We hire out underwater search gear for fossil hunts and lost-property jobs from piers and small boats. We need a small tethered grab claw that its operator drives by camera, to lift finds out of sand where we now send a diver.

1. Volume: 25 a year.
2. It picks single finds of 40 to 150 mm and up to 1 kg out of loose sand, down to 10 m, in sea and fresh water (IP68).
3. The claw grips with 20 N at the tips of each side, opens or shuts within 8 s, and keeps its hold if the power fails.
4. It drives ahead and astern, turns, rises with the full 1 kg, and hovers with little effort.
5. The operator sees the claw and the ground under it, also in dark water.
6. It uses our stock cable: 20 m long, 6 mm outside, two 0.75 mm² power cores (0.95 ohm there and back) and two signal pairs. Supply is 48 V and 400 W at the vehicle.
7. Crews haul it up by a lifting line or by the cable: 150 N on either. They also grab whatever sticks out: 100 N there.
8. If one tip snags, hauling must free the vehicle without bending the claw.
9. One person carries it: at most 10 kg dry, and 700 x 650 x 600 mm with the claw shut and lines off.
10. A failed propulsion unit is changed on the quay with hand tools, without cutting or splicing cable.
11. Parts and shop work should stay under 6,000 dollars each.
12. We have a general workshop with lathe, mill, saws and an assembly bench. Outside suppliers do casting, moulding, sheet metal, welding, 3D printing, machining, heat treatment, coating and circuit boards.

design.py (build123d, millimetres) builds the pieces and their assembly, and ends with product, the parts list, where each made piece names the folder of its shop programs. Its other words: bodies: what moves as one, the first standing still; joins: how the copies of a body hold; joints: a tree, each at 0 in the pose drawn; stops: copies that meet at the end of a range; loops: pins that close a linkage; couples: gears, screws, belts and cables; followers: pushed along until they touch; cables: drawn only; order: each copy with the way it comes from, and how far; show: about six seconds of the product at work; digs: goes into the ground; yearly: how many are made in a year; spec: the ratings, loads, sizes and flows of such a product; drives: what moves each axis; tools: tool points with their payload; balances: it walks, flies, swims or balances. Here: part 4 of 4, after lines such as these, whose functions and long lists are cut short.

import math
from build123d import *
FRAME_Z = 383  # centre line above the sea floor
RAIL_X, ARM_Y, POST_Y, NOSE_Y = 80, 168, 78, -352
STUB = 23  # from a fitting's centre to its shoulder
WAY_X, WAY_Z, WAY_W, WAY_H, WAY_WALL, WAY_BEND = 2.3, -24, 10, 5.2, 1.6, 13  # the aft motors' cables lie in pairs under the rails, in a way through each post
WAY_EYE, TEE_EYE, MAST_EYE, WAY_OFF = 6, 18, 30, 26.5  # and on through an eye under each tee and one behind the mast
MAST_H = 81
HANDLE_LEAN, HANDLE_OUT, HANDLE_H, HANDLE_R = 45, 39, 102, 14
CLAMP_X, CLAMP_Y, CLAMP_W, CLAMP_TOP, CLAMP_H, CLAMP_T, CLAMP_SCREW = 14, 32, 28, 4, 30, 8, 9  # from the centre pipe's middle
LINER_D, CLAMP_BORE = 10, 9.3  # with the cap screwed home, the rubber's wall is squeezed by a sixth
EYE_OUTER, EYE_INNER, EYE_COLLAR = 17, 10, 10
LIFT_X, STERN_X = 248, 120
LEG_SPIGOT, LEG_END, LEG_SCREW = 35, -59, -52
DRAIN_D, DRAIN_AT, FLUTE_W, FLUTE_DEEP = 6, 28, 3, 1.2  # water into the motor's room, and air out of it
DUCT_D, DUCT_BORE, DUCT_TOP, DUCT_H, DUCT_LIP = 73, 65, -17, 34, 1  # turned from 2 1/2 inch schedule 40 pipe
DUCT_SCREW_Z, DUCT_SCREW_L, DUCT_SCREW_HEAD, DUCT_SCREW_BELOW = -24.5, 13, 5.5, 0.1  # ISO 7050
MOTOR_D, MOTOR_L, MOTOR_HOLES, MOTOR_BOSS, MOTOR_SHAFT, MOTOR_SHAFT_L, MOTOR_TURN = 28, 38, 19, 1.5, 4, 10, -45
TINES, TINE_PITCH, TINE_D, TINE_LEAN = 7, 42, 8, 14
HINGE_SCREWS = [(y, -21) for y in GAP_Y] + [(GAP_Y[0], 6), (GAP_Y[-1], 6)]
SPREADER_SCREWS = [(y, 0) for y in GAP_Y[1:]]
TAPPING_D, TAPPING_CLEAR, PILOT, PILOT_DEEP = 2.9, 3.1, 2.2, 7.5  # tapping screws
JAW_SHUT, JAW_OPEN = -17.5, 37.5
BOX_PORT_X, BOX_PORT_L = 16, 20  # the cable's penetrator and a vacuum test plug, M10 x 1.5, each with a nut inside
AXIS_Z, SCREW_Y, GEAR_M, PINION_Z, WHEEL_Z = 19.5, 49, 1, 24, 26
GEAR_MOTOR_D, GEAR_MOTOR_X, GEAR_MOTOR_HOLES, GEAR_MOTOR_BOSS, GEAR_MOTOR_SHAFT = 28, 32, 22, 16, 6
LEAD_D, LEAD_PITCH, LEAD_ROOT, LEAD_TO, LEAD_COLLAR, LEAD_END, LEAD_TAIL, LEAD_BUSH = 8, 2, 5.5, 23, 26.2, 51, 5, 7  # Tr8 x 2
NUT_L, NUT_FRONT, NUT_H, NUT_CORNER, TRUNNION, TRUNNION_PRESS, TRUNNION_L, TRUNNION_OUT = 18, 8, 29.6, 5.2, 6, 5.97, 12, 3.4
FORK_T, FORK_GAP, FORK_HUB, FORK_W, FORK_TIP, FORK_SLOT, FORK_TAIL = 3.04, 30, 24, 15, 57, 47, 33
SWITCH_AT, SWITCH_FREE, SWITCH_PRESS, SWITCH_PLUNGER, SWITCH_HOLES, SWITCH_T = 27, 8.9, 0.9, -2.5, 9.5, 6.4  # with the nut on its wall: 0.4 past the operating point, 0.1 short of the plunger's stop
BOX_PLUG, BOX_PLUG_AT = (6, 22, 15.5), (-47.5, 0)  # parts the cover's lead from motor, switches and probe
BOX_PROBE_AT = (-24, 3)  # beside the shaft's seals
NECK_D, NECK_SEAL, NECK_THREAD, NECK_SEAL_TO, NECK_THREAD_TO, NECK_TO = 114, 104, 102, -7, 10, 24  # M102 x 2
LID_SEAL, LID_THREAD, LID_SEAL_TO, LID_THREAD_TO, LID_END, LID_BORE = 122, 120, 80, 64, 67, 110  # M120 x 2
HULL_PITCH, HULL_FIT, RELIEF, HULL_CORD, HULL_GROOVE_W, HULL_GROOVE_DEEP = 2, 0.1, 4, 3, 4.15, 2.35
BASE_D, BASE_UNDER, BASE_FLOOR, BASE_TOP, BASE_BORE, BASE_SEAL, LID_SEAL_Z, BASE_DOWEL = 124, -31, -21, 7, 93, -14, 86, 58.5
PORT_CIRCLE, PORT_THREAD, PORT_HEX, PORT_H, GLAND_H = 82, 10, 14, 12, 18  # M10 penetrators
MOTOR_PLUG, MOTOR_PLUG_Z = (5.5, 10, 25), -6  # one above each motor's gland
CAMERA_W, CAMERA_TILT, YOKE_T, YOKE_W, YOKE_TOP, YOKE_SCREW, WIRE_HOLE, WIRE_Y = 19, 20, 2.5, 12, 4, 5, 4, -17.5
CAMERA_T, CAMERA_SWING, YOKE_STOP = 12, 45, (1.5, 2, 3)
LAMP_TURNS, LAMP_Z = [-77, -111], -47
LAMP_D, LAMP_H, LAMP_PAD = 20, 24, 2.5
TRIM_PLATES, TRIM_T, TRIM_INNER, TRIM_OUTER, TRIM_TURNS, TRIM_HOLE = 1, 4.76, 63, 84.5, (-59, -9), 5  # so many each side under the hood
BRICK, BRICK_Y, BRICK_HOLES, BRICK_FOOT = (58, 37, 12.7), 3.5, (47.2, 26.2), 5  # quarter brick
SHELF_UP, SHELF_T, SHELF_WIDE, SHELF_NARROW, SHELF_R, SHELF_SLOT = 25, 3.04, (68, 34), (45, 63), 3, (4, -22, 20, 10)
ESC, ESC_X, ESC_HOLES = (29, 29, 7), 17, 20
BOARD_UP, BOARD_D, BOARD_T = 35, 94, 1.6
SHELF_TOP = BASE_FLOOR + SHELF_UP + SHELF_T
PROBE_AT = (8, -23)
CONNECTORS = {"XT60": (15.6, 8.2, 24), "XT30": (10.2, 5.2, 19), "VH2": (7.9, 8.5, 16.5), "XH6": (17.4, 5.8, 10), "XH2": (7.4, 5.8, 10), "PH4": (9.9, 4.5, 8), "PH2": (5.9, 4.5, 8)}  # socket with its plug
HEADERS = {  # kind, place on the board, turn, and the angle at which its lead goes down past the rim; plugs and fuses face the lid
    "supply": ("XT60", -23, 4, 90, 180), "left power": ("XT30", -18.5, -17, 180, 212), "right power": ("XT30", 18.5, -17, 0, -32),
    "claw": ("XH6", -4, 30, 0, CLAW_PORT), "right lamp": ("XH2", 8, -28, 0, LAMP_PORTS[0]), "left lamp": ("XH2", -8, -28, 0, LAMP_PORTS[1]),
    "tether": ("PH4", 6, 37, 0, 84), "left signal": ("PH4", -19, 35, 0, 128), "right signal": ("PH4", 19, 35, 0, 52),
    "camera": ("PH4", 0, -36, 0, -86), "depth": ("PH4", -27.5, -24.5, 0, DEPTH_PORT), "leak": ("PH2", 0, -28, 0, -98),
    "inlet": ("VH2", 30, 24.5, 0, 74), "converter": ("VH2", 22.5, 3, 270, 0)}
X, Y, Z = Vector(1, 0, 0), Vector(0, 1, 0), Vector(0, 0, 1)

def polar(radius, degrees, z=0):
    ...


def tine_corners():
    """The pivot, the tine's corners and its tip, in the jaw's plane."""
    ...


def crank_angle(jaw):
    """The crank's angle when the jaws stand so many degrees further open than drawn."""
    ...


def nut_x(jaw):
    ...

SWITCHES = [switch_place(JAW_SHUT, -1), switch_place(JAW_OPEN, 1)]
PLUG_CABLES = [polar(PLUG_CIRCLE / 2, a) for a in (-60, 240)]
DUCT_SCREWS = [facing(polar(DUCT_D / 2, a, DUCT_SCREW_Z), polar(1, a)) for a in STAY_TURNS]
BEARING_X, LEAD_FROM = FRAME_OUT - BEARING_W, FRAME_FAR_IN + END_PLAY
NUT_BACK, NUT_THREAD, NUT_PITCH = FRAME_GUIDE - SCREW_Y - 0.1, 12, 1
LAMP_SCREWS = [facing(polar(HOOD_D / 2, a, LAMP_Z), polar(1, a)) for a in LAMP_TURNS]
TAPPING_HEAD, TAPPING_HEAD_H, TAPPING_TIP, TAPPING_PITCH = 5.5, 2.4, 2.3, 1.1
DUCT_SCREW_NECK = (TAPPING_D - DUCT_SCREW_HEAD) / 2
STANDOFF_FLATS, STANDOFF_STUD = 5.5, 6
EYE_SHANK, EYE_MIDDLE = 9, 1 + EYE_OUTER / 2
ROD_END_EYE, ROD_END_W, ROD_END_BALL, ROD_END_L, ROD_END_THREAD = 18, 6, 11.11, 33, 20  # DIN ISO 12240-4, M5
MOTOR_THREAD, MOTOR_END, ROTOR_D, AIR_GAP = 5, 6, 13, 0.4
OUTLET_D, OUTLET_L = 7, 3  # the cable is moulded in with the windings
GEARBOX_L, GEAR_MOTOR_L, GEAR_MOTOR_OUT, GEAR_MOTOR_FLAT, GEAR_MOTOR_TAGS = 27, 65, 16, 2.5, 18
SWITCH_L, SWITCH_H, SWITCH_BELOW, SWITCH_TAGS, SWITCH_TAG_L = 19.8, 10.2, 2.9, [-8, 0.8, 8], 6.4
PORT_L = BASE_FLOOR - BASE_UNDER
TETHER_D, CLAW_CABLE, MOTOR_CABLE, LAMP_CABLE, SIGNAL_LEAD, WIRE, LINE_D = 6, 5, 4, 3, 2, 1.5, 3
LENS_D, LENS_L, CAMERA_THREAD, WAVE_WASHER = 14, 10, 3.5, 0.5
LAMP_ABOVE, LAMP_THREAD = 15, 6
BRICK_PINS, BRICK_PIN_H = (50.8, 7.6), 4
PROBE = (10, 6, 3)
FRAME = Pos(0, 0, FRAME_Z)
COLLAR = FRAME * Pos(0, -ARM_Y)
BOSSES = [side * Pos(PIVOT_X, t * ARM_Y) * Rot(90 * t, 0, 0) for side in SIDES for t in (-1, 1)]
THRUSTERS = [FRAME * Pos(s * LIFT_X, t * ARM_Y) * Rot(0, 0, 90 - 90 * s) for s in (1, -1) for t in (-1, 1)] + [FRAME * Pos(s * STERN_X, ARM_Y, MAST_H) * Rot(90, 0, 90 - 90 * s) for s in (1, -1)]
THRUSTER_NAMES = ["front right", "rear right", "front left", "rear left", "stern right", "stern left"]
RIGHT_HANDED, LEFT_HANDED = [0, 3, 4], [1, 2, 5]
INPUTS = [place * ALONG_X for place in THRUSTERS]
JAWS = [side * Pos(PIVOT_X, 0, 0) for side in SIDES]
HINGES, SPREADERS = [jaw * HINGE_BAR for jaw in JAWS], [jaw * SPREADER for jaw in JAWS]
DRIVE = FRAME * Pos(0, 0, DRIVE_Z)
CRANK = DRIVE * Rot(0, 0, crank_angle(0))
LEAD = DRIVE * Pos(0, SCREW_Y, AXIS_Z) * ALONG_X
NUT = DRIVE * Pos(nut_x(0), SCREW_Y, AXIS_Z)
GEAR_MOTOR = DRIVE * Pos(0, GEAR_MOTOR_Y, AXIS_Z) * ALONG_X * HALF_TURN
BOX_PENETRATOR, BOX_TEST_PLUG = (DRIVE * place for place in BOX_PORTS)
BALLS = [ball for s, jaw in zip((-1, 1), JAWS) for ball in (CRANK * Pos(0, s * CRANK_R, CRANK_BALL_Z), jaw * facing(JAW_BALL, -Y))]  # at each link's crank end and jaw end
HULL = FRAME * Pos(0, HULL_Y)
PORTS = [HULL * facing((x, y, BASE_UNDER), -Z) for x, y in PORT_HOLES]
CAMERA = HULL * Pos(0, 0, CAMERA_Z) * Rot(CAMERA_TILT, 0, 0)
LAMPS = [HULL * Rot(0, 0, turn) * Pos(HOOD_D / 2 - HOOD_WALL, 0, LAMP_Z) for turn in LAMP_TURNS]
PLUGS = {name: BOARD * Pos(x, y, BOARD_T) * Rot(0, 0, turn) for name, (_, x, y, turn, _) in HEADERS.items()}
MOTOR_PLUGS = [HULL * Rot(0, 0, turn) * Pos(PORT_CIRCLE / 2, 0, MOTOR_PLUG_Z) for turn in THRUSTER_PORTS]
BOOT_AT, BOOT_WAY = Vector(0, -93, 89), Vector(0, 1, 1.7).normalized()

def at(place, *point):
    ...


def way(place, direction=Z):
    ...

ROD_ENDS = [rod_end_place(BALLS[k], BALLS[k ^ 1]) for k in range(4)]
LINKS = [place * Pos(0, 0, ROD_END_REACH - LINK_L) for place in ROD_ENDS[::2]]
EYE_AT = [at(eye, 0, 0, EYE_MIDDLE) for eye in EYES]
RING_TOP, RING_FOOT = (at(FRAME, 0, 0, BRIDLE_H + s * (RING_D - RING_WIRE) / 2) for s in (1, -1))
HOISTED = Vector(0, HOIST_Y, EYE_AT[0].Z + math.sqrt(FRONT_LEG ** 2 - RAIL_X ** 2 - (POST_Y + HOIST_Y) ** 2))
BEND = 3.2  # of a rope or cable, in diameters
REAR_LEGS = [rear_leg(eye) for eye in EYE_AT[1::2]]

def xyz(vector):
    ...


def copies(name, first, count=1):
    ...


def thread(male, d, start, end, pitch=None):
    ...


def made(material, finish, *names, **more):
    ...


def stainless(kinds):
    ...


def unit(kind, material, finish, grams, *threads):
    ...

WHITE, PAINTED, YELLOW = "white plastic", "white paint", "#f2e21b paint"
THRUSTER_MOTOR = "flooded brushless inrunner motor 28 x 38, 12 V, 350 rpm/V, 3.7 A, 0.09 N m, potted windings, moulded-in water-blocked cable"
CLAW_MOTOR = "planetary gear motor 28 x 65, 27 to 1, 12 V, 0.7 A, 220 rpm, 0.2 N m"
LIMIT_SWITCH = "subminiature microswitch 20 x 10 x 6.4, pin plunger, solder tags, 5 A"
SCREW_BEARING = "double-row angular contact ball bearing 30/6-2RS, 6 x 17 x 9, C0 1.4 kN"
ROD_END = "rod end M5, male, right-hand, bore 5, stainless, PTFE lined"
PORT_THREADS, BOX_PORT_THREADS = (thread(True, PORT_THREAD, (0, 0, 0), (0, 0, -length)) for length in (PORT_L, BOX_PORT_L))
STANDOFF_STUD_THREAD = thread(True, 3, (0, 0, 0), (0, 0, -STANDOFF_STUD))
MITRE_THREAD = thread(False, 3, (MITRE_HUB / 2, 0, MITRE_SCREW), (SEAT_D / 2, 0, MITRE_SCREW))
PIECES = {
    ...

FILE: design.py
    **made("PVC", WHITE, "Hull", threads=[thread(False, NECK_THREAD, (0, 0, NECK_SEAL_TO + 1), (0, 0, NECK_THREAD_TO), HULL_PITCH), thread(False, LID_THREAD, (0, 0, LID_SEAL_TO - 1), (0, 0, LID_THREAD_TO), HULL_PITCH)]),
    **made("PVC", WHITE, "Lid", threads=[thread(True, LID_THREAD, (0, 0, LID_END), (0, 0, LID_SEAL_TO + 1 - RELIEF), HULL_PITCH)]),
    **made("aluminium 6061-T6", "anodised aluminium", "Hull base", threads=[thread(True, NECK_THREAD, (0, 0, BASE_TOP), (0, 0, NECK_SEAL_TO - 1 + RELIEF), HULL_PITCH)]),
    **made("acetal (POM)", "black plastic", "Motor carrier", "Shaft sleeve"),
    **made("acetal (POM)", WHITE, "Crank bearing", "Drive cover"),
    **made("HDPE", WHITE, "Inner hinge bar", "Outer hinge bar", "Inner spreader", "Outer spreader"),
    **made("aluminium 6061-T6", "#34363f anodised aluminium", "Tine"),  # headed and bent in the O temper, then solution treated and aged to T6
    **made("steel C45", "blackened steel", "Fork plate"),
    **made("stainless steel 316", "stainless steel", "Input shaft", "Propeller shaft", "Trim plate"),
    **made("stainless steel 316", "stainless steel", "Crank shaft"),  # this and the lead screw are cold-drawn bar, yield 450 MPa
    **made("stainless steel 316", "stainless steel", "Lead screw", threads=[thread(True, LEAD_D, (0, 0, LEAD_FROM), (0, 0, LEAD_TO), LEAD_PITCH)]),
    **made("brass C360", "brass", "Nut carrier", "Motor pinion", "Screw wheel"),
    **made("aluminium 6061-T6", "anodised aluminium", "Drive plate", "Screw frame", "Fork spacer"),
    **made("aluminium 6061-T6", "dark grey anodised aluminium", "Crank", "Link rod", "Jaw lug"),
    **made("aluminium 5052-H32", "aluminium", "Shelf", "Bearing retainer"),
    **made("FR4", "green", "Controller board"),
    **made("PA12", PAINTED, "Stern float", "Tether collar", "Tether clamp"),
    **made("aluminium 6061-T6", "dark grey anodised aluminium", "Link socket"),
    **made("aluminium 5052-H32", "aluminium", "Switch slide"),
    **stainless({
        "Hinge bar screw": "TAPPING 2.9x16", "Spreader screw": "TAPPING 2.9x16", "Thruster screw": "ISO10642 M4x10", "Bearing screw": "ISO10642 M3x12", "Base screw": "ISO10642 M3x10",
        "Coupling set screw": "ISO4026 M3x3", "Gear set screw": "ISO4026 M3x3", "Pinion set screw": "ISO4026 M3x4", "Nut set screw": "ISO4026 M3x4",
        "Camera screw": "ISO4762 M2x6", "Switch screw": "ISO4762 M2x8", "Board screw": "ISO4762 M3x6", "Yoke screw": "ISO4762 M3x8", "Dome screw": "ISO4762 M3x10", "Converter screw": "ISO4762 M3x10",
        "Controller screw": "ISO4762 M3x10", "Motor screw": "ISO4762 M3x20", "Frame screw": "ISO4762 M3x40", "Hull lock screw": "ISO4762 M4x12", "Anode screw": "ISO4762 M4x16", "Cover screw": "ISO4762 M4x20", "Crank screw": "ISO4762 M5x12",
        "Crank pin screw": "ISO4762 M5x16", "Ear screw": "ISO4762 M5x16", "Lug pin screw": "ISO4762 M5x20", "Claw motor screw": "ISO7380 M3x8", "Retainer screw": "ISO7380 M3x8", "Sleeve screw": "ISO7380 M3x8",
        "Hood screw": "ISO7380 M4x10", "Lug screw": "ISO7380 M4x25", "Trim screw": "ISO7380 M4x16", "Clamp screw": "ISO7380 M4x16", "Slide screw": "ISO7380 M3x6", "Float screw": "ISO4762 M4x16",
        "Slide washer": "ISO7089 M3", "Float washer": "ISO7089 M4", "Propeller washer": "ISO7089 M4", "Ear washer": "ISO7089 M5",
        "Propeller nut": "ISO10511 M4", "Jam nut": "ISO4035 M5", "Port nut": "ISO4035 M10", "Ball washer": "ISO7089 M5", "Head washer": "ISO7089 M5", "Drive pin": "ISO2338 2x10", "Frame dowel": "ISO2338 3x8", "Base dowel": "ISO2338 3x8",
        "Cover dowel": "ISO2338 3x12", "Pivot pin": "ISO2338 8x24"}),
    **{name: {"bought": kind, "material": "stainless steel 316", "finish": "blackened stainless steel"} for name, kind in {"Lamp screw": "ISO7380 M4x8", "Carrier screw": "TAPPING 2.9x16"}.items()},
    **{name: {"bought": kind} for name, kind in {"Eye insert": "INSERT M5x10", "Ear insert": "INSERT M5x10", "Hood insert": "INSERT M4x8", "Clamp insert": "INSERT M4x8", "Leg insert": "INSERT M4x6"}.items()},
    **stainless({"Pod bearing inner ring": "BEARING 684", "Pod bearing outer ring": "BEARING 684"}),  # sealed on both sides, with ceramic balls, as for sea reels
    **{name: unit(SCREW_BEARING, "bearing steel 100Cr6", "steel", grams) for name, grams in (("Bearing inner ring", 3), ("Bearing outer ring", 7))},
    "Mesh shim": unit("shim ring 4 x 5.5 x 0.5, stainless", "stainless steel 316", "stainless steel", 0.04),
    "Lug washer": unit("large washer ISO7093 M4, 12 x 1, stainless A4", "stainless steel 316", "stainless steel", 0.8),
    "Anode": unit("zinc anode 12 x 10, bore 4.5", "zinc", "zinc", 6.9),
    **{f"{name} foam": unit("two-part polyurethane resin that rises to a rigid closed-cell foam, 96 kg/m3, packed a tenth over", "polyurethane resin foam", "#e8dfb8 plastic", grams)
       for name, grams in (("Rail", 7.8), ("Post", 18), ("Tee", 9), ("Mast", 13), ("Float", 74))},
    "Shear pin": unit("shear pin 1.3 x 10, aluminium wire 1050-H14, 175 to 200 N in double shear", "aluminium 1050-H14", "aluminium", 0.04),
    "Clamp liner": unit("rubber tube 6 x 10 x 30, slit along one side, 60 Shore A", "rubber EPDM", "black rubber", 1.8),
    "Rope stopper": unit("stopper ball 14 for 3 mm line", "pa6", WHITE, 1.5),
    **{name: {"bought": kind, "material": "rubber NBR"} for name, kind in {"Shaft seal": "ORING 13.5x1.5", "Bearing seal": "ORING 21.5x1.5", "Dome seal": "ORING 45x2", "Base seal": "ORING 99x3", "Lid seal": "ORING 117x3",
                                                                               "Carrier seal": "ORING 11x1", "Sleeve seal": "ORING 11x1", "Pin keeper": "ORING 10x1"}.items()},
    "Duct screw": unit("countersunk tapping screw ISO 7050 2.9 x 13, stainless A4", "stainless steel 316", "stainless steel", 0.6, thread(True, TAPPING_D, Z * DUCT_SCREW_NECK, -Z * DUCT_SCREW_L, -TAPPING_PITCH)),
    "Trunnion": unit("hardened dowel pin 6 m6 x 12, steel, ISO 8734", "bearing steel 100Cr6", "steel", 2.6),
    "Tine pin": {**unit("slotted spring pin ISO 8752 2 x 12, stainless", "stainless spring steel 301", "stainless steel", 0.2), "flexible": True},
    "Cover seal": unit("O-ring 136 x 2, NBR 70", "rubber NBR", "black rubber", 1.7),
    "Crank washer": unit("large washer ISO7093 M5, 15 x 1, stainless A4", "stainless steel 316", "stainless steel", 1.2),
    "Wave washer": unit("light wave spring washer 2.2 x 5, three waves, free height 0.9, 40 N/mm", "stainless spring steel 301", "stainless steel", 0.02),
    "Circlip": {**unit("shaft circlip DIN 471 10 x 1", "spring steel", "blackened spring steel", 0.4), "flexible": True},
    "Wheel pin": {**unit("slotted spring pin ISO 8752 2 x 12, heavy duty", "spring steel", "oiled spring steel", 0.2), "flexible": True},
    "Pivot bush": unit("flanged plain bush 8 x 10 x 10, flange 15, plastic", "filled pa6 with solid lubricant", "dark grey plastic", 0.55),
    "Tail bush": unit("flanged plain bush 5 x 7 x 5, flange 11, plastic", "filled pa6 with solid lubricant", "dark grey plastic", 0.25),
    "Rod end": unit(ROD_END, "stainless steel 316", "stainless steel", 9.2, thread(True, 5, (0, 0, -ROD_END_L), (0, 0, ROD_END_THREAD - ROD_END_L))),
    "Rod end ball": unit(ROD_END, "stainless steel 316", "chrome", 3.8),
    "Eye bolt": unit("eye screw M5 x 9, eye 10, stainless A4", "stainless steel 316", "stainless steel", 6, thread(True, 5, (0, 0, 0), (0, 0, -EYE_SHANK))),
    "Bridle ring": unit("welded round ring 4 x 12, stainless A4", "stainless steel 316", "polished stainless steel", 5),
    "Tether boot": unit("bend-relief boot 12 x 55, moulded on 6 mm cable", "rubber CR", "#4a4c55 rubber", 3.6),
    # The flanks carry 420 MPa at the rated torque and 490 at the peak; hardened so, they last at 900.
    **{name: unit("mitre gear, module 0.75, 15 teeth, bore 4, stainless 17-4PH, hardened to 44 HRC", "stainless steel 17-4PH", "stainless steel", 3.5, MITRE_THREAD) for name in ("Motor gear", "Propeller gear")},
    "Motor plug": unit("inline crimp plug and socket, 3 poles, keyed and latched, 3 mm pitch, 8.5 A", "pa66 and brass", "black plastic", 1.5),
    "Cover plug": unit("inline crimp plug and socket, 6 poles, keyed and latched, 2.5 mm pitch, 3 A", "pa66 and brass", "black plastic", 1.9),
    "Thruster stator": unit(THRUSTER_MOTOR, "stainless steel, copper and epoxy", "black anodised aluminium", 62, *[thread(False, 3, (0, s * MOTOR_HOLES / 2, 0), (0, s * MOTOR_HOLES / 2, -MOTOR_THREAD)) for s in (1, -1)]),
    "Thruster rotor": unit(THRUSTER_MOTOR, "stainless steel 316", "stainless steel", 26),
    "Claw motor": unit(CLAW_MOTOR, "steel and zinc", "steel", 155, *[thread(False, 3, polar(GEAR_MOTOR_HOLES / 2, a), polar(GEAR_MOTOR_HOLES / 2, a, -MOTOR_THREAD)) for a in (45, 135, 225, 315)]),
    "Lead screw nut": unit("lead screw nut Tr8 x 2, thread mount M12 x 1, 18 long", "phosphor bronze", "bronze", 9, *[thread(male, d, -Z * NUT_L / 2, Z * NUT_L / 2, pitch) for male, d, pitch in ((False, LEAD_D, LEAD_PITCH), (True, NUT_THREAD, NUT_PITCH))]),
    "Lead bush": unit("cable bush 2.2 x 4 x 10", "silicone", "grey rubber", 0.1),
    "Claw motor shaft": unit(CLAW_MOTOR, "steel C45", "steel", 5.3),
    "Limit switch": unit(LIMIT_SWITCH, "pbt", "black plastic", 1.6),
    "Switch plunger": unit(LIMIT_SWITCH, "pbt", "red plastic", 0.02),
    **{f"{name} penetrator": unit(f"potted cable gland M10 with O-ring, for {d} mm cable", "aluminium 6061-T6", "black anodised aluminium", 6, PORT_THREADS) for name, d in (("Tether", TETHER_D), ("Lamp", LAMP_CABLE))},
    **{f"{name} penetrator": unit(f"compression cable gland M10 with O-ring, for {d} mm cable, 10 bar", "aluminium 6061-T6", "black anodised aluminium", 7, PORT_THREADS) for name, d in (("Thruster", MOTOR_CABLE), ("Claw", CLAW_CABLE))},
    "Depth sensor": unit("pressure sensor 2 bar, I2C, 5 V, in an M10 bolt with O-ring", "aluminium 6061-T6", "black anodised aluminium", 8, PORT_THREADS),
    "Test plug": unit("vacuum test plug M10 with O-ring", "aluminium 6061-T6", "black anodised aluminium", 7, PORT_THREADS),
    "Box penetrator": unit(f"potted cable gland M10 x {BOX_PORT_L} with O-ring, for {CLAW_CABLE} mm cable, 10 bar", "aluminium 6061-T6", "black anodised aluminium", 7.5, BOX_PORT_THREADS),
    "Box test plug": unit(f"vacuum test plug M10 x {BOX_PORT_L} with O-ring, 10 bar", "aluminium 6061-T6", "black anodised aluminium", 8.5, BOX_PORT_THREADS),
    "Dome": unit("flanged dome window 48 x 3, acrylic", "acrylic", "clear", 35),
    "Camera": unit("board camera 19 x 19, 120 degree lens, 5 V 0.6 W", "abs and glass", "black plastic", 8, *[thread(False, 2, X * s * CAMERA_W / 2, X * s * (CAMERA_W / 2 - CAMERA_THREAD)) for s in (1, -1)]),
    "Lamp": unit("potted underwater LED lamp 12 V 3 W, 120 degree beam", "aluminium 6061-T6", "black anodised aluminium", 18, thread(False, 4, (0, 0, 0), -X * LAMP_THREAD)),
    "Converter": unit("DC-DC converter, quarter brick with base plate, 48 V (36 to 75 V) to 12 V, 400 W", "aluminium and epoxy", "black plastic", 70),
    "Speed controller": unit("four-channel brushless speed controller, reversible, 12 V, 4 x 12 A, on a heat spreader", "FR4 and aluminium", "blue anodised aluminium", 12),
    "Leak probe": unit("self-adhesive leak probe, 5 V", "FR4", "blue plastic", 0.4),
    **{name: unit(f"brass standoff M3 x {length}, male-female", "brass", "brass", round(0.22 * length, 1), STANDOFF_STUD_THREAD, thread(False, 3, (0, 0, length), (0, 0, length - STANDOFF_STUD))) for name, length in (("Lower standoff", SHELF_UP), ("Upper standoff", BOARD_UP))},
    "Supply connector": unit("XT60 board connector with its plug, 30 A steady, 60 A peak", "pa6 and brass", "yellow plastic", 7),
    "Power connector": unit("XT30 board connector with its plug, 15 A steady, 30 A peak", "pa6 and brass", "yellow plastic", 2),
    "Inlet connector": unit("JST VH board connector with its plug, 2 poles, 10 A", "pa66 and brass", WHITE, 1),
    "Claw connector": unit("JST XH board connector with its plug, 6 poles, 3 A", "pa66 and brass", WHITE, 0.9),
    "Lamp connector": unit("JST XH board connector with its plug, 2 poles, 3 A", "pa66 and brass", WHITE, 0.4),
    "Signal connector": unit("JST PH board connector with its plug, 4 poles, 2 A", "pa66 and brass", WHITE, 0.4),
    "Probe connector": unit("JST PH board connector with its plug, 2 poles, 2 A", "pa66 and brass", WHITE, 0.2),
}

# ---- Bodies, joints and drives
HANDS = ["right", "left"]
PROPELLERS = [f"Right propeller-{RIGHT_HANDED.index(k) + 1}" if k in RIGHT_HANDED else f"Left propeller-{LEFT_HANDED.index(k) + 1}" for k in range(6)]
BOARD_PLUGS = ["Supply connector-1", *copies("Inlet connector", 1, 2), *copies("Power connector", 1, 2), "Claw connector-1", *copies("Lamp connector", 1, 2), *copies("Signal connector", 1, 5), "Probe connector-1"]
TINES_OF = [copies("Tine", TINES * j + 1, TINES) for j in (0, 1)]
TINE_PINS_OF = [copies("Tine pin", TINES * j + 1, TINES) for j in (0, 1)]
HINGE_SCREWS_OF = [copies("Hinge bar screw", len(HINGE_SCREWS) * j + 1, len(HINGE_SCREWS)) for j in (0, 1)]
SPREADER_SCREWS_OF = [copies("Spreader screw", len(SPREADER_SCREWS) * j + 1, len(SPREADER_SCREWS)) for j in (0, 1)]


def hinge(name, place, direction=Z, on="frame", **more):
    return {"name": name, "type": "hinge", "on": on, "moves": name, "at": xyz(place.position), "axis": xyz(way(place, direction)), **more}


BODIES = {
    "frame": ["Mast-1"],
    "crank": ["Crank shaft-1", "Crank-1", "Crank washer-1", "Crank screw-1", "Anode-2", "Anode screw-2", "Fork spacer-1", "Circlip-1", *copies("Fork plate", 1, 2), *copies("Shaft seal", 1, 2), *copies("Crank pin screw", 1, 2), "Rod end ball-1", "Rod end ball-3", *[f"{name} washer-{n}" for name in ("Ball", "Head") for n in (1, 3)]],
    "nut": ["Nut carrier-1", "Lead screw nut-1", "Nut set screw-1", *copies("Trunnion", 1, 2)],
    "lead screw": ["Lead screw-1", "Screw wheel-1", "Wheel pin-1", "Bearing inner ring-1"],
    "claw motor": ["Claw motor shaft-1", "Motor pinion-1", "Pinion set screw-1"],
    "shut switch": ["Switch plunger-1"], "open switch": ["Switch plunger-2"],
    "camera": ["Camera-1", *copies("Camera screw", 1, 2), *copies("Wave washer", 1, 2)],
}
NUT_RANGE = [round(nut_x(jaw) - nut_x(0), 2) for jaw in (JAW_OPEN, JAW_SHUT)]
CAMERA_RANGE = [-CAMERA_SWING - CAMERA_TILT, CAMERA_SWING - CAMERA_TILT]
JOINTS = [
    *[hinge(f"{hand} jaw", jaw, -Y, range=[JAW_SHUT, JAW_OPEN]) for hand, jaw in zip(HANDS, JAWS)],
    hinge("crank", CRANK, range=[round(crank_angle(jaw) - crank_angle(0), 2) for jaw in (JAW_SHUT, JAW_OPEN)]),
    {"name": "nut", "type": "slide", "on": "frame", "moves": "nut", "at": xyz(NUT.position), "axis": [1, 0, 0], "range": NUT_RANGE},
    hinge("lead screw", LEAD), hinge("claw motor", GEAR_MOTOR),
    *[{"name": name, "type": "slide", "on": "frame", "moves": name, "at": xyz(at(DRIVE * place, SWITCH_PLUNGER, SWITCH_FREE, SWITCH_T / 2)), "axis": xyz(way(place, -Y)), "range": [0, 1]} for name, place in zip(("shut switch", "open switch"), SWITCHES)],
    hinge("camera", CAMERA, X, range=CAMERA_RANGE, holds_by=["Wave washer-1", "Camera yoke-1"]),
]
LOOPS = [{"between": ["crank", "nut"], "type": "slot", "at": xyz(NUT.position), "axis": [0, 0, 1], "along": xyz(way(CRANK, Y))}]
COUPLES = [
    {"follows": "lead screw", "drive": "nut", "ratio": -360 / LEAD_PITCH, "between": ["Lead screw-1", "Lead screw nut-1"]},
    {"follows": "claw motor", "drive": "lead screw", "ratio": -WHEEL_Z / PINION_Z, "between": ["Motor pinion-1", "Screw wheel-1"]},
]
# One motor works both jaws. The torques are for the pair, at the shut end, where they are least; the peak is the current limit's, 20 N at each jaw's tips.
DRIVES = [{"joint": "right jaw", "by": ["Claw motor-1", "Claw motor shaft-1"], "rated": 6, "peak": 15, "speed": 11}]  # the left jaw follows through the crank
FOAMED = {**{f"Rail pipe-{k}": f"Rail foam-{k}" for k in range(1, 5)}, **{f"Post-{k}": f"Post foam-{k}" for k in range(1, 5)},
          "Tee-1": "Tee foam-1", "Mirrored tee-1": "Tee foam-2", "Mast-1": "Mast foam-1", "Stern float-1": "Float foam-1"}
JOINS = [
    *[[pipe, fitting, "glue"] for pipe, fittings in {
        "Rail pipe-1": ["Post-1", "Post-2"], "Rail pipe-2": ["Post-3", "Post-4"], "Rail pipe-3": ["Nose-1", "Right cross-1"], "Rail pipe-4": ["Nose-1", "Left cross-1"],
        "Short pipe-1": ["Right cross-1", "Post-1"], "Short pipe-2": ["Post-2", "Tee-1"], "Short pipe-3": ["Left cross-1", "Post-3"], "Short pipe-4": ["Post-4", "Mirrored tee-1"],
        "Centre pipe-1": ["Right cross-1", "Left cross-1", "Cable plug-1", "Tether collar-1"], "Mast-1": ["Tee-1", "Mirrored tee-1"], "Handle-1": ["Nose-1"],
        "Arm pipe-1": ["Right cross-1", "Pivot boss-1"], "Mirrored arm pipe-1": ["Tee-1", "Pivot boss-2"], "Arm pipe-2": ["Mirrored tee-1", "Pivot boss-3"], "Mirrored arm pipe-2": ["Left cross-1", "Pivot boss-4"],
        "Hull base-1": ["Leak probe-1"], "Drive plate-1": ["Leak probe-2", "Cover plug-1"]}.items() for fitting in fittings],
    *[[foam, shell, "glue"] for shell, foam in FOAMED.items()],  # the foam bonds as it sets
    *[[f"Pivot pin-{k}", f"Pivot boss-{k}", "glue"] for k in range(1, 5)],
    *[[f"{kind} insert-{k}", f"Post-{k}", "press"] for kind in ("Eye", "Ear") for k in range(1, 5)],
    *[[f"Hood insert-{k + 1}", fitting, "press"] for k, fitting in enumerate(["Right cross-1", "Nose-1", "Left cross-1", "Nose-1"])],
    *[[pin, piece, "press"] for piece, pins in {
        "Drive plate-1": copies("Cover dowel", 1, 2) + copies("Frame dowel", 1, 2), "Hull base-1": ["Base dowel-1", "Lead bush-1"], "Nut carrier-1": copies("Trunnion", 1, 2),
        "Tether collar-1": copies("Clamp insert", 1, 2), "Screw frame-1": ["Tail bush-1"], "Screw wheel-1": ["Wheel pin-1"], "Lead screw-1": ["Wheel pin-1"]}.items() for pin in pins],
    *[[plug, "Controller board-1", "solder"] for plug in BOARD_PLUGS],
]

for j, hand in enumerate(HANDS):
    n = j + 1
    BODIES[f"{hand} jaw"] = [*TINES_OF[j], *TINE_PINS_OF[j], *HINGE_SCREWS_OF[j], *SPREADER_SCREWS_OF[j], *[f"{name}-{n}" for name in ("Inner hinge bar", "Outer hinge bar", "Inner spreader", "Outer spreader", "Jaw lug", "Lug pin screw")],
                             *[copy for name in ("Pivot bush", "Lug washer", "Lug screw") for copy in copies(name, 2 * j + 1, 2)], f"Rod end ball-{2 * n}", f"Ball washer-{2 * n}", f"Head washer-{2 * n}"]
    BODIES[f"{hand} link"] = [*[f"{name}-{n}" for name in ("Link rod", "Link socket", "Shear pin", "Pin keeper")], *copies("Rod end", 2 * j + 1, 2), *copies("Jam nut", 2 * j + 1, 2)]
    JOINTS.append({"name": f"{hand} link", "type": "ball", "on": "crank", "moves": f"{hand} link", "at": xyz(BALLS[2 * j].position), "axis": [0, 0, 1], "range": {"tilt": [-10, 10], "lean": [-10, 10], "turn": [-35, 35]}})
    LOOPS.append({"between": [f"{hand} link", f"{hand} jaw"], "type": "ball", "at": xyz(BALLS[2 * j + 1].position), "axis": [0, 1, 0]})
    JOINS += [[pin, tine, "press"] for pin, tine in zip(TINE_PINS_OF[j], TINES_OF[j])]
    JOINS += [[f"{half} {bar}-{n}", tine, "clamp"] for tine in TINES_OF[j] for half in ("Inner", "Outer") for bar in ("hinge bar", "spreader")]
for k, name in enumerate(THRUSTER_NAMES):
    n = k + 1
    BODIES[f"{name} motor"] = [f"{piece}-{n}" for piece in ("Thruster rotor", "Input shaft", "Coupling set screw", "Motor gear", "Gear set screw", "Mesh shim")] + [f"Pod bearing inner ring-{3 * n}"]
    BODIES[f"{name} propeller"] = [PROPELLERS[k], f"Propeller shaft-{n}", f"Drive pin-{n}", f"Propeller washer-{n}", f"Propeller nut-{n}", f"Propeller gear-{n}", f"Gear set screw-{n + 6}", f"Mesh shim-{n + 6}", *copies("Pod bearing inner ring", 3 * k + 1, 2)]
    JOINTS += [hinge(f"{name} propeller", THRUSTERS[k]), hinge(f"{name} motor", INPUTS[k])]
    COUPLES.append({"follows": f"{name} motor", "drive": f"{name} propeller", "ratio": -1, "between": [f"Motor gear-{n}", f"Propeller gear-{n}"]})
    DRIVES.append({"joint": f"{name} propeller", "by": [f"Thruster stator-{n}", f"Thruster rotor-{n}"], "rated": 0.065, "peak": 0.09, "speed": 18000})  # 10 N and 14 N of thrust
    JOINS += [[f"Drive pin-{n}", f"Propeller shaft-{n}", "press"], [f"Leg insert-{n}", f"Thruster leg-{n}", "press"]]
    JOINS += [[ring, f"{seat}-{n}", "press"] for ring, seat in zip(copies("Pod bearing outer ring", 3 * k + 1, 3), ("Shaft sleeve", "Shaft sleeve", "Motor carrier"))]


# ---- Order of assembly
# Each float is poured on the bench, posts and mast head down, between waxed plugs with a vent in each. It is then weighed, looked at from its open ends, and sealed there with epoxy.
# Each leg's two seats are measured from a gauge bar in the other bore, and the shims chosen for 0.1 to 0.2 of backlash. The gear room is packed with marine grease.
# Set screws, rod end screws, camera screws, slide screws, thruster screws, the crank's screw and the eye bolts go in with thread locker, the sleeves' screws with thread sealant.
# Lead screw, gears, fork, the links' spigots and O-rings are greased. The propeller nuts are pulled up to 1 N m.
# Other stainless threads and pins in wet aluminium go in with insulating paste; the anodes' screws go in bare.
# To set a limit switch, the nut is wound by hand on to a 0.8 feeler at its wall, and the slide is pushed in until the switch clicks and clamped there.
# The rod ends set the shut tips 8 apart; each jam nut is locked with its own half of the link held, to spare the shear pin.
# The shear pins come from one coil, of which samples are sheared in a link. The claw's trip current is set for 20 N on a spring scale between the tips, and again with each season's new pins.
# A jaw comes off by parting its hinge bar. The hull is screwed home, and backed off until its lock screws find two notches.
# A thruster comes out with its cable: release the contacts from its plug, slacken its gland, take out one screw. With all six, the claw's cable and the tether's clamp free, the base comes off.
# Hull and claw box are each tested under vacuum at their own plug.
def put(what, direction=None, travel=60, **more):
    return {"put": [what] if isinstance(what, str) else what, **({"from": xyz(direction), "travel": travel} if direction is not None else {}), **more}


def group(name, *steps):
    return {"group": name, "steps": list(steps)}


def filled(copy):
    """A float goes in with its foam."""
    return f"@filled {copy}" if copy in FOAMED else copy


def side_steps(j):
    hand = HANDS[j]
    chain = [f"Short pipe-{2 * j + 1}", f"Post-{2 * j + 1}", f"Rail pipe-{j + 1}", f"Post-{2 * j + 2}", f"Short pipe-{2 * j + 2}", ("Tee-1", "Mirrored tee-1")[j]]
    return group(f"{hand} side", put(f"{hand.capitalize()} cross-1"), *[put(filled(copy), Y) for copy in chain])


def jaw_steps(j):
    n, hinge_in, spreader_in, front = j + 1, way(HINGES[j], -Z), way(SPREADERS[j], -Z), way(JAWS[j], -Y)
    return [
        *[group(tine, put(tine), put(pin, Y, 20)) for tine, pin in zip(TINES_OF[j], TINE_PINS_OF[j])],
        *[group(f"pivot {k}", put(f"Pivot boss-{k}"), put(f"Pivot pin-{k}", way(BOSSES[k - 1]), 30)) for k in (2 * j + 1, 2 * j + 2)],
        group(f"{HANDS[j]} jaw", put(f"Outer hinge bar-{n}"), *[put(f"@{tine}", hinge_in, 40) for tine in TINES_OF[j]], put(copies("Pivot bush", 2 * j + 1, 2), hinge_in, 30), put(f"Inner hinge bar-{n}", hinge_in, 30), put(HINGE_SCREWS_OF[j], hinge_in, 30),
              put(f"Outer spreader-{n}", -spreader_in, 30), put(f"Inner spreader-{n}", spreader_in, 30), put(SPREADER_SCREWS_OF[j], spreader_in, 30), put(f"Jaw lug-{n}", spreader_in, 30),
              *[put(copies(name, 2 * j + 1, 2), -spreader_in, 40) for name in ("Lug washer", "Lug screw")],
              put(f"@pivot {2 * j + 1}", front), put(f"@pivot {2 * j + 2}", -front), put(f"Arm pipe-{n}", front), put(f"Mirrored arm pipe-{n}", -front)),
        put(f"@{HANDS[j]} jaw", way(JAWS[j], X), 250)]


def thruster_steps(k):
    n, out, up = k + 1, way(THRUSTERS[k], X), way(THRUSTERS[k])
    upper, lower, inner = ([f"Pod bearing {ring} ring-{3 * k + i}" for ring in ("inner", "outer")] for i in (1, 2, 3))
    return [
        group(f"carrier {n}", put(f"Motor carrier-{n}"), put(inner, out, 20), put(f"Carrier seal-{n}", out, 20)),
        group(f"motor {n}", put([f"Thruster stator-{n}", f"Thruster rotor-{n}"]), put(f"Input shaft-{n}", out, 20), put(f"@carrier {n}", out), put(copies("Motor screw", 2 * k + 1, 2), out),
              put(f"Mesh shim-{n}", out, 20), put(f"Motor gear-{n}", out, 20), put(f"Gear set screw-{n}", -up, 20), put(f"Coupling set screw-{n}", -up, 20)),
        group(f"sleeve {n}", put(f"Shaft sleeve-{n}"), put(upper, up, 20), put(lower, -up, 20), put(f"Sleeve seal-{n}", up, 20)),
        group(f"spindle {n}", put(f"Propeller shaft-{n}"), put(f"Drive pin-{n}", out, 20), put(f"@sleeve {n}", up, 30), put(f"Mesh shim-{n + 6}", up, 20), put(f"Propeller gear-{n}", up, 20), put(f"Gear set screw-{n + 6}", out, 20)),
        group(f"thruster {n}", put(f"Thruster leg-{n}"), put(f"Leg insert-{n}", -up, 20), put(f"@motor {n}", -out), put(copies("Carrier screw", 2 * k + 1, 2), out, 20), put(f"@spindle {n}", -up), put(f"Sleeve screw-{n}", out, 20),
              put(PROPELLERS[k], -up, 30), put(f"Propeller washer-{n}", -up, 20), put(f"Propeller nut-{n}", -up, 20), put(f"Duct-{n}", -up),
              *[put(f"Duct screw-{len(DUCT_SCREWS) * k + i + 1}", way(THRUSTERS[k] * screw), 40) for i, screw in enumerate(DUCT_SCREWS)]),
        put(f"@thruster {n}", out), put(f"Thruster screw-{n}", -up)]


def link_steps(j):
    n, ends = j + 1, (2 * j + 1, 2 * j + 2)
    return [
        *[group(f"rod end {k}", put([f"Rod end-{k}", f"Rod end ball-{k}"]), put(f"Jam nut-{k}", way(ROD_ENDS[k - 1], -Z), 20)) for k in ends],
        group(f"link {n}", put(f"Link rod-{n}"), put(f"Link socket-{n}", way(LINKS[j]), 20), put(f"Shear pin-{n}", way(LINKS[j], X), 20), put(f"Pin keeper-{n}", way(LINKS[j]), 40),
              *[put(f"@rod end {k}", way(ROD_ENDS[k - 1]), 20) for k in ends]),
        put(f"Ball washer-{ends[0]}", way(JAWS[j], -Y), 30), put(f"Ball washer-{ends[1]}", way(JAWS[j], -Y), 30), put(f"@link {n}", way(JAWS[j], -Y), 30),
        put(f"Head washer-{ends[0]}", Z, 150), put(f"Crank pin screw-{n}", Z, 150), put(f"Head washer-{ends[1]}", way(JAWS[j], -Y), 100), put(f"Lug pin screw-{n}", way(JAWS[j], -Y), 100)]


DRIVE_STEPS = [
    group("nut", put("Nut carrier-1"), put("Lead screw nut-1", X, 30), put("Nut set screw-1", Y, 20), put("Trunnion-1", -Z, 20), put("Trunnion-2", Z, 20)),
    group("screw unit", put("Screw frame-1"), put("Tail bush-1", -X, 20), put("@nut", -Y, 80), put("Lead screw-1", X, 100), put(["Bearing inner ring-1", "Bearing outer ring-1"], X, 30), put("Bearing retainer-1", X, 30), put(copies("Retainer screw", 1, 2), X, 30),
          put(["Claw motor-1", "Claw motor shaft-1"], -X, 100), put(copies("Claw motor screw", 1, 4), X, 30), put("Motor pinion-1", X, 30), put("Pinion set screw-1", Z, 30), put("Screw wheel-1", X, 30), put("Wheel pin-1", Z, 30)),
    group("crank bearing", put("Crank bearing-1"), put("Bearing seal-1", Z, 20)),
    group("crank shaft", put("Crank shaft-1"), put("Shaft seal-1", Z), put("Shaft seal-2", -Z, 20)),
    group("cover", put("Drive cover-1"), put(["Box penetrator-1", "Box test plug-1"], -Y, 30), put(copies("Port nut", 1, 2), Y, 20)),
    *[group(f"switch {n}", put(f"Switch slide-{n}"), put([f"Limit switch-{n}", f"Switch plunger-{n}"], Z, 20), put(copies("Switch screw", 2 * n - 1, 2), Z, 20)) for n in (1, 2)],
    group("claw drive", put("Drive plate-1"), put(copies("Cover dowel", 1, 2) + copies("Frame dowel", 1, 2), Z, 20), put("@crank bearing", -Z, 20), put(copies("Bearing screw", 1, 3), -Z, 20), put("@crank shaft", -Z, 70),
          put("Fork plate-1", Z), put("Fork spacer-1", Z), put("Leak probe-2", Z), put("@switch 1", Z), put("@switch 2", Z), put("@screw unit", Z), put(copies("Frame screw", 1, 3), Z),
          put("Fork plate-2", Z, 20), put("Circlip-1", Z, 20), put(copies("Slide washer", 1, 2), Z), put(copies("Slide screw", 1, 2), Z),
          put("Cover plug-1", Z), put("Cover seal-1", Z), put("@cover", Z), put(copies("Cover screw", 1, 8), -Z, 40), put("Crank-1", -Z, 20), put("Crank washer-1", -Z, 20), put("Crank screw-1", -Z, 20),
          put(copies("Anode", 1, 2), -Z, 20), put(copies("Anode screw", 1, 2), -Z, 30)),
    put("@claw drive", -Z, 100), put(copies("Ear washer", 1, 4), -Z), put(copies("Ear screw", 1, 4), -Z)]
HOUSING_STEPS = [
    group("hood", put("Hood-1"), put(copies("Lamp", 1, 2), -Z, 40), *[put(f"Lamp screw-{i + 1}", way(screw), 20) for i, screw in enumerate(LAMP_SCREWS)]),
    put("@hood", -Z, 100), put(copies("Hood screw", 1, 2), -Z, 100), *[put(copies("Trim plate", 2 * k + 1, 2), -Z) for k in range(TRIM_PLATES)], put(copies("Trim screw", 1, 2), -Z, 100),
    group("board", put("Controller board-1"), put(BOARD_PLUGS, Z, 20)),
    group("base", put("Hull base-1"), put("Base dowel-1", Z, 40), put("Base seal-1", Z, 40), put("Lead bush-1", -Z, 20), put("Anode-3", -Z, 20), put("Anode screw-3", -Z, 30),
          put(["Tether penetrator-1", "Claw penetrator-1", *copies("Thruster penetrator", 1, 6), *copies("Lamp penetrator", 1, 2), "Depth sensor-1", "Test plug-1"], -Z, 20),
          put("Camera yoke-1", -Z, 20), put(copies("Yoke screw", 1, 2), -Z), put("Camera-1", -Z, 30), *[put(f"{name}-{n}", side) for name in ("Wave washer", "Camera screw") for n, side in ((1, X), (2, -X))], put("Dome seal-1", -Z), put("Dome-1", -Z), put(copies("Dome screw", 1, 4), -Z, 70),
          put(copies("Lower standoff", 1, 4), Z, 40), put(["Converter-1", "Leak probe-1"], Z, 40), put(copies("Converter screw", 1, 4), Z, 40), put("Shelf-1", Z, 20), put(copies("Upper standoff", 1, 4), Z, 20),
          put(copies("Speed controller", 1, 2), Z), put(copies("Controller screw", 1, 4), Z)),
    put("@base", -Z, 160), put(copies("Base screw", 1, 4), Z, 80), put(copies("Motor plug", 1, 6), Z), put("Hull-1", Z, 150), put(copies("Hull lock screw", 1, 2), -Z),
    put("@board", Z), put(copies("Board screw", 1, 4), Z),
    group("lid", put("Lid-1"), put("Lid seal-1", -Z, 30)), put("@lid", Z)]
ORDER = [
    *[group(f"filled {shell}", put(shell), put(foam, in_place="poured")) for shell, foam in FOAMED.items()],
    group("collar", put("Tether collar-1"), put(copies("Clamp insert", 1, 2), Y, 20)), group("centre", put("Centre pipe-1"), put("@collar", X, 80), put("Cable plug-1", -Z, 20)),
    side_steps(0), side_steps(1), put("@left side"), put("@centre", X, 100), put(filled("Mast-1"), X, 100), put("@right side", X, 100),
    *[put(filled(copy), -Y) for copy in copies("Rail pipe", 3, 2)], put("Nose-1", -Y), put("Handle-1", way(Rot(90 - HANDLE_LEAN, 0, 0))),
    put(copies("Eye insert", 1, 4), Z), put(copies("Ear insert", 1, 4) + copies("Hood insert", 1, 4), -Z, 100), put(copies("Eye bolt", 1, 4), Z),
    *DRIVE_STEPS, *jaw_steps(0), *jaw_steps(1), *link_steps(0), *link_steps(1),
    *[step for k in range(6) for step in thruster_steps(k)], *HOUSING_STEPS,
    put(filled("Stern float-1"), Y, 150), put(copies("Float washer", 1, 2), Y, 100), put(copies("Float screw", 1, 2), Y, 100),
    put("Clamp liner-1", Y, 30), put("Tether clamp-1", Y, 30), put(copies("Clamp screw", 1, 2), Y, 30),
    put(["Bridle ring-1", "Tether boot-1", *copies("Rope stopper", 1, 2)], Z, 100)]  # the ring is spliced to its ropes and the boot moulded on the tether, which is lashed to the line


# ---- Cables. Most are drawn as one strand for all their cores
def cable(d, finish, *corners, bend=None):
    """Straight from corner to corner, with bends of a little over three diameters."""
    with BuildLine(mode=Mode.PRIVATE) as line:
        if len(corners) > 2:
            FilletPolyline(*corners, radius=bend or BEND * d)
        else:
            Line(*corners)
    edges = line.wire().order_edges()
    stations = [(edge, t) for edge in edges if edge.length > 0.5 for t in ((0, 0.5) if edge.geom_type == GeomType.CIRCLE else (0,))] + [(edges[-1], 1)]
    return {"d": d, "finish": finish, "through": [["frame", xyz(edge @ t), xyz(edge % t)] for edge, t in stations]}


def level(point, z):
    """Plumb above or below a point, at a height from the frame's centre line."""
    return Vector(point.X, point.Y, FRAME_Z + z)


ESC_TOP, BRICK_PIN_Z, UNDER_HOOD, ARCH = SHELF_TOP + ESC[2], BASE_FLOOR + BRICK[2] + BRICK_PIN_H - 1, -62, 26
RIM_R, UNDER_BOARD, OVER_PORT = BOARD_D / 2 + 3.5, 37, 12  # where a lead goes down past the board, and where it slants in above its port
POWER_LEAD, PAIR_LEAD, COIL_EIGHTHS = 4, 3, 18  # 4 mm2 a pole; the cores of a stripped cable; 135 of slack


def pigtail(k):
    """From a speed controller to a motor's plug."""
    plug, top = at(MOTOR_PLUGS[k], 0, 0, MOTOR_PLUG[2] / 2), MOTOR_PLUG_Z + MOTOR_PLUG[2] + ARCH / 2
    pad = plug + (level(at(HULL, math.copysign(ESC_X / 2, plug.X), 0), plug.Z - FRAME_Z) - plug).normalized() * ARCH
    return cable(MOTOR_CABLE, "black rubber", level(pad, ESC_TOP), level(pad, top), level(plug, top), plug)


RISE_X, RISE_Y, STERN_TURN = 32, -155, 180  # the aft motors' cables come up behind the hood; the stern motors' turn in behind the tees


def under_frame(side, lane):
    """The corners of an aft motor's cable as far as the rail, in the outer lane or the inner one."""
    x, y = side * (RISE_X + lane * MOTOR_CABLE), RISE_Y - lane * WAY_X
    return [(x, y, UNDER_HOOD - 5), (x, y, WAY_Z), (side * (RAIL_X + lane * WAY_X), y, WAY_Z)]


def front_way(side):
    entry = PLUG_CABLES[side < 0] - Y * ARM_Y
    return [entry + Z * UNDER_HOOD, entry, (side * RAIL_X, entry.Y), *[(side * x, -ARM_Y) for x in (RAIL_X + STUB, LIFT_X + LEG_END - MOTOR_L - OUTLET_L)]]


def rear_way(side):
    rise = side * (RAIL_X + STUB + DRAIN_AT + MOTOR_CABLE / 2)
    return [*under_frame(side, 1), (side * (RAIL_X + WAY_X), ARM_Y, WAY_Z), (rise, ARM_Y, -WAY_OFF - 0.5), (rise, ARM_Y, 0), (side * (LIFT_X + LEG_END - MOTOR_L - OUTLET_L), ARM_Y, 0)]


def stern_way(side):
    return [*under_frame(side, -1), (side * (RAIL_X - WAY_X), STERN_TURN, WAY_Z), *[(side * WAY_X, ARM_Y + WAY_OFF, z) for z in (WAY_Z, MAST_H)], *[(side * x, ARM_Y, MAST_H) for x in (WAY_X, STERN_X + LEG_END - MOTOR_L - OUTLET_L)]]


def thruster_cable(k):
    """Its jacket is unbroken from the plug in the housing to the motor's potting."""
    plug = at(MOTOR_PLUGS[k], 0, 0, MOTOR_PLUG[2] / 2)
    corners = [at(FRAME, *corner) for corner in (front_way, rear_way, front_way, rear_way, stern_way, stern_way)[k](math.copysign(1, plug.X))]
    return cable(MOTOR_CABLE, "black rubber", plug, level(plug, corners[0].Z - FRAME_Z), *corners, bend=WAY_BEND)


def past_rim(name):
    return at(HULL, polar(RIM_R, HEADERS[name][4]))


def board_lead(name, d, finish, *corners, pole=0):
    """Up from a plug, over to the first corner, and down past the board's rim."""
    start = at(PLUGS[name], pole, 0, CONNECTORS[HEADERS[name][0]][2])
    over = start.Z - FRAME_Z + BEND * d + 0.5
    return cable(d, finish, start, level(start, over), level(corners[0], over), *corners)


def port_lead(name, d, finish, port, *corners):
    return board_lead(name, d, finish, level(past_rim(name), UNDER_BOARD), level(port, OVER_PORT), *(corners or [level(port, BASE_FLOOR)]))


def inward_lead(name, d, finish, z, end, *corners):
    """Back in under the board, and down."""
    return board_lead(name, d, finish, level(past_rim(name), z), level(end, z), end, *corners)


def brick_lead(name, d, side, pole):
    aside = Y * pole * (d / 2 + 0.3)
    down, pin = at(HULL, side * PORT_CIRCLE / 2, 0) + aside, at(HULL, side * BRICK_PINS[0] / 2, BRICK_Y + pole * BRICK_PINS[1] / 2, BRICK_PIN_Z)
    return board_lead(name, d, "red plastic" if pole > 0 else "black plastic", level(past_rim(name) + aside, UNDER_BOARD), level(down, OVER_PORT), level(down, BRICK_PIN_Z), pin, pole=-side * pole * (d / 2 + 0.8))


def camera_lead():
    lead = inward_lead("camera", SIGNAL_LEAD, "grey plastic", UNDER_BOARD, at(HULL, 0, SHELF_SLOT[1], SHELF_TOP))
    lead["through"] += [*[["frame", xyz(at(HULL, 0, WIRE_Y, z)), [0, 0, -1]] for z in (BASE_FLOOR, BASE_UNDER)], ["camera", xyz(at(CAMERA, 0, 0, CAMERA_T / 2)), xyz(way(CAMERA, -Z))]]
    return lead


def cover_lead():
    """The claw cable's cores, coiled behind the potting. The cover lifts clear on them, and is then unplugged."""
    r, start, end = BEND * PAIR_LEAD, BOX_IN, at(DRIVE, BOX_PLUG_AT[0], BOX_PLUG_AT[1] - BOX_PLUG[1] / 2, BOX_PLUG[2] - PAIR_LEAD)
    centre = Vector(end.X + r, start.Y + 2 * r, start.Z)
    coil = [(centre + polar(r, -90 - 45 * n, (end.Z - start.Z) * n / COIL_EIGHTHS), polar(1, 180 - 45 * n)) for n in range(COIL_EIGHTHS + 1)]
    return {"d": PAIR_LEAD, "finish": "grey plastic", "through": [["frame", xyz(point), xyz(heading)] for point, heading in ((start, Y), (start + Vector(-r, r), -X), *coil, (end, Y))]}


def box_plug_end(z):
    return at(DRIVE, BOX_PLUG_AT[0], BOX_PLUG_AT[1] + BOX_PLUG[1] / 2, z)


def switch_lead(place, tag, z):
    """Round from the plug's back; the far switch's leads cross the fork's tail well above it."""
    start, end = box_plug_end(z), at(DRIVE * place, tag, -SWITCH_BELOW - SWITCH_TAG_L + 1, SWITCH_T / 2 + 1.6)
    turn = [start + Vector(*p) for p in ((0, 6), (10, 6), (10, -10))]
    across = [at(DRIVE, -FORK_W, -FORK_W, z + SWITCH_T), Vector(end.X, end.Y, start.Z + SWITCH_T)] if end.X > 0 else []
    return cable(WIRE, "blue plastic", start, *turn, *across, end)


def probe_lead():
    start, end = box_plug_end(BOX_PLUG[2] - 3), at(DRIVE, *BOX_PROBE_AT, PROBE[2])
    turn = [start + Vector(*p) for p in ((0, 6), (10, 6), (10, end.Y - start.Y))]
    return cable(WIRE, "grey plastic", start, *turn, Vector(end.X, end.Y, start.Z), end)


def motor_lead(side):
    end = at(GEAR_MOTOR, side * GEAR_MOTOR_TAGS / 2, 0, GEAR_MOTOR_X - GEAR_MOTOR_L - 6)
    start = box_plug_end(min(end.Z - DRIVE.position.Z, BOX_PLUG[2] - 1))
    corners = [Vector(start.X, end.Y, z) for z in sorted({round(start.Z, 3), round(end.Z, 3)})]
    return cable(WIRE, "red plastic" if side > 0 else "black plastic", start, *corners, end)


LINE_WAY = [(0, 107, 196), (0, 183, 298), (0, 294, 629)]  # slack, trailing aft
WHIP_RISE = (CLAMP_X, CLAMP_Y - ARM_Y)  # the tether's last length, in a dark chafe sleeve, comes up through the clamp behind the centre pipe
TETHER_LOOP = [BOOT_AT + BOOT_WAY * 55, (0, -21, 168), (0, 31, 187), (0, 112, 214), (0, 178, 302), (0, 289, 631)]
BOX_IN, CLAW_RISE = at(BOX_PENETRATOR, 0, 0, -BOX_PORT_L), -132  # the claw's cable is level again before it crosses the crank
TETHER_IN, CLAW_IN = (at(port, 0, 0, -PORT_L) for port in PORTS[:2])  # where their jackets end
CABLES = [
    *[cable(LINE_D, "#2a2c38 rope", eye + (RING_FOOT - eye).normalized() * EYE_OUTER / 2.5, RING_FOOT) for eye in EYE_AT[::2]],
    *[cable(LINE_D, "#2a2c38 rope", *corners) for corners in REAR_LEGS],
    cable(LINE_D, "#e8dc28 rope", RING_TOP, *[at(FRAME, *p) for p in LINE_WAY], bend=200),
    cable(TETHER_D, "#4a4c55 rubber", TETHER_IN, level(TETHER_IN, UNDER_HOOD - 12), *[at(FRAME, *WHIP_RISE, z) for z in (UNDER_HOOD - 12, 15)], at(FRAME, BOOT_AT - BOOT_WAY * 40), at(FRAME, BOOT_AT)),
    cable(TETHER_D, "#e8dc28 plastic", at(FRAME, BOOT_AT), *[at(FRAME, *p) for p in TETHER_LOOP], bend=60),
    port_lead("inlet", PAIR_LEAD, "red plastic", TETHER_IN + X), port_lead("tether", SIGNAL_LEAD, "grey plastic", TETHER_IN - X * 1.5),
    *[brick_lead(name, d, side, pole) for name, d, side in (("converter", SIGNAL_LEAD, 1), ("supply", POWER_LEAD, -1)) for pole in (1, -1)],
    *[inward_lead(f"{hand} power", POWER_LEAD, "red plastic", UNDER_BOARD - 7, at(HULL, s * ESC_X, -ESC_HOLES / 2, ESC_TOP)) for hand, s in zip(HANDS, (1, -1))],
    *[inward_lead(f"{hand} signal", SIGNAL_LEAD, "grey plastic", UNDER_BOARD, at(HULL, s * ESC_X, ESC_HOLES / 2, ESC_TOP)) for hand, s in zip(HANDS, (1, -1))],
    *[lead(k) for k in range(6) for lead in (pigtail, thruster_cable)],
    port_lead("claw", PAIR_LEAD, "grey plastic", CLAW_IN),
    cable(CLAW_CABLE, "black rubber", CLAW_IN, level(CLAW_IN, UNDER_HOOD - 10), at(FRAME, BOX_IN.X, -ARM_Y, UNDER_HOOD - 10), Vector(BOX_IN.X, CLAW_RISE, BOX_IN.Z), BOX_IN),
    *[port_lead(f"{hand} lamp", LAMP_CABLE, "black rubber", port.position, level(port.position, LAMP_Z - 5), level(at(lamp, -LAMP_PAD - LAMP_D, 0, 0), LAMP_Z - 5)) for hand, port, lamp in zip(HANDS, PORTS[8:10], LAMPS)],
    port_lead("depth", SIGNAL_LEAD, "grey plastic", PORTS[10].position),
    inward_lead("leak", WIRE, "grey plastic", UNDER_BOARD - 4, at(HULL, *PROBE_AT, BASE_FLOOR + PROBE[2])),
    camera_lead(), cover_lead(), probe_lead(),
    *[motor_lead(side) for side in (1, -1)],
    *[switch_lead(place, tag, 2.5 + 1.7 * (2 * i + k)) for i, place in enumerate(SWITCHES) for k, tag in enumerate(SWITCH_TAGS[::2])],
]


def spin(lift, stern):
    """Turns of the propellers, counted the way that each one pushes."""
    return {f"{name} propeller": 360 * (lift if k < 4 else stern) * (1 if k in RIGHT_HANDED else -1) for k, name in enumerate(THRUSTER_NAMES)}


product = {
    "name": "Underwater tethered grab claw",
    "yearly": 25,
    "pieces": PIECES,
    "bodies": BODIES,
    "joins": JOINS,
    "joints": JOINTS,
    "stops": [{"joint": "camera", "at": end, "between": ["Camera-1", "Camera yoke-1"]} for end in CAMERA_RANGE] + [{"joint": "nut", "at": end, "between": ["Nut carrier-1", "Screw frame-1"]} for end in NUT_RANGE],
    "loops": LOOPS,
    "couples": COUPLES,
    "followers": [{"joint": name, "between": [f"Switch plunger-{n}", "Fork plate-1"], "toward": -1} for n, name in ((1, "shut switch"), (2, "open switch"))],
    "drives": DRIVES,
    "tools": [{"on": TINES_OF[0][TINES // 2], "at": xyz(at(JAWS[0], tine_corners()[-2])), "payload_kg": 1}],
    "balances": True,
    "digs": TINES_OF[0] + TINES_OF[1],
    # Tether: 20 m of 6 mm cable, unbroken from its dry plug ashore to the potting in the hull, with two 0.75 mm2 power cores (0.95 ohm there and back) and two signal pairs.
    # Rails. The shore's isolated 600 W supply is set to 56 V. At the vehicle that is 50 V and 6.2 A at the rated 310 W, and 48 V and 8.8 A at the 419 W peak; the converter works from 36 V to 75 V.
    # It comes through a 10 A fuse and the stop button's contactor, down the tether to the board's 10 A fuse, 58 V clamp diode and capacitor, and on to the converter.
    # 12 V, 24 A rated and 32.5 A with every drive at its peak, of the converter's 33 A: by two 4 mm2 leads and an XT60 to the board, which has a clamp diode and a bulk capacitor.
    # From there each load has its own fuse: a 15 A blade for each speed controller (11 A each), and self-resetting ones for the claw (2 A), the lamps (0.75 A) and the 5 V regulator (0.5 A).
    # 5 V, 1 A: that regulator, behind a diode and a hold-up capacitor, for the processor, line driver, current monitor, camera, depth sensor and leak probe. 3.3 V from it for the attitude sensor.
    # Six thruster motors, 3.7 A each and 5 A at most: one channel each of the two speed controllers, by a plug and a three-core 4 mm cable in or under the frame.
    # The current monitor reads a shunt in each controller's feed; the processor holds each side to 11 A, with 15 A for two seconds, and stops a thruster that draws more than its throttle asks.
    # Attitude sensor: I2C. The stern thrusters push above the centre of drag, up to 2.9 N m nose down; the processor meets that with the lift thrusters, which give 6.7 N m.
    # Claw motor, 0.7 A and limited to 1.5 A: the board's DRV8871. A third shunt tells a grip: the processor stops the motor at the current set for 20 N at the tips, 1.4 A at most, or after 8 s, and the screw holds.
    # Its two limit switches, on their break contacts: processor inputs. Each trips with the nut 0.8 from its wall; the processor lets it creep on 0.6 and brakes. The nut meets the wall before a plunger bottoms.
    # Motor, switches and the claw box's leak probe, which has an input of its own, are on the six-core 5 mm cable.
    # Lamps, 0.25 A each: the board's high-side switch, on 3 mm cables. Camera: a video pair of the tether. Depth sensor: I2C. The hull's leak probe: an input.
    # The stop button ashore cuts the supply, and with it every drive; the lead screw then holds the jaws. There are no brakes, encoders or fans.
    "cables": CABLES,
    "order": ORDER,
    "show": [
        {"move": {**spin(0, 4), "right jaw": JAW_OPEN}, "seconds": 1.5},
        {"light": True, "move": spin(-3, 4), "seconds": 1},
        {"move": {"right jaw": JAW_SHUT}, "seconds": 2},
        {"move": spin(4, 6), "seconds": 1.5},
        {"move": {"right jaw": 0}, "seconds": 1}],
    "spec": {"grams": 7500,
             "loads": [{"on": TINES_OF[0][TINES // 2], "newtons": 20, "way": [1, 0, 0], "at": xyz(at(JAWS[0], tine_corners()[-1]))},  # a jaw's whole grip on one tine
                       {"on": TINES_OF[1][TINES // 2], "newtons": 77, "way": [0, 0, -1], "at": xyz(at(JAWS[1], tine_corners()[-1]))},  # one tine snagged, as its shear pin lets go
                       {"on": "Tether collar-1", "newtons": 150, "way": [0, 0, 1], "at": xyz(at(COLLAR, CLAMP_X, CLAMP_Y - CLAMP_BORE / 2, CLAMP_TOP))},  # hauled up by the tether
                       {"on": "Duct-1", "newtons": 100, "way": [0, 0, 1], "at": xyz(at(THRUSTERS[0], DUCT_D / 2, 0, DUCT_TOP - DUCT_H))},  # lifted by a duct
                       {"on": "Eye bolt-1", "newtons": 100, "way": xyz((HOISTED - EYE_AT[0]).normalized())}],  # a front rope's share of a 150 N hoist
             "volts": 48, "watts": 400, "ip": 68,
             "flows": [{"of": "water", "in": xyz(at(THRUSTERS[0], 0, DUCT_BORE / 3, DUCT_TOP - 2)), "out": xyz(at(THRUSTERS[0], 0, DUCT_BORE / 3, DUCT_TOP - DUCT_H + 2)), "bore": 10}]},  # through a duct
}
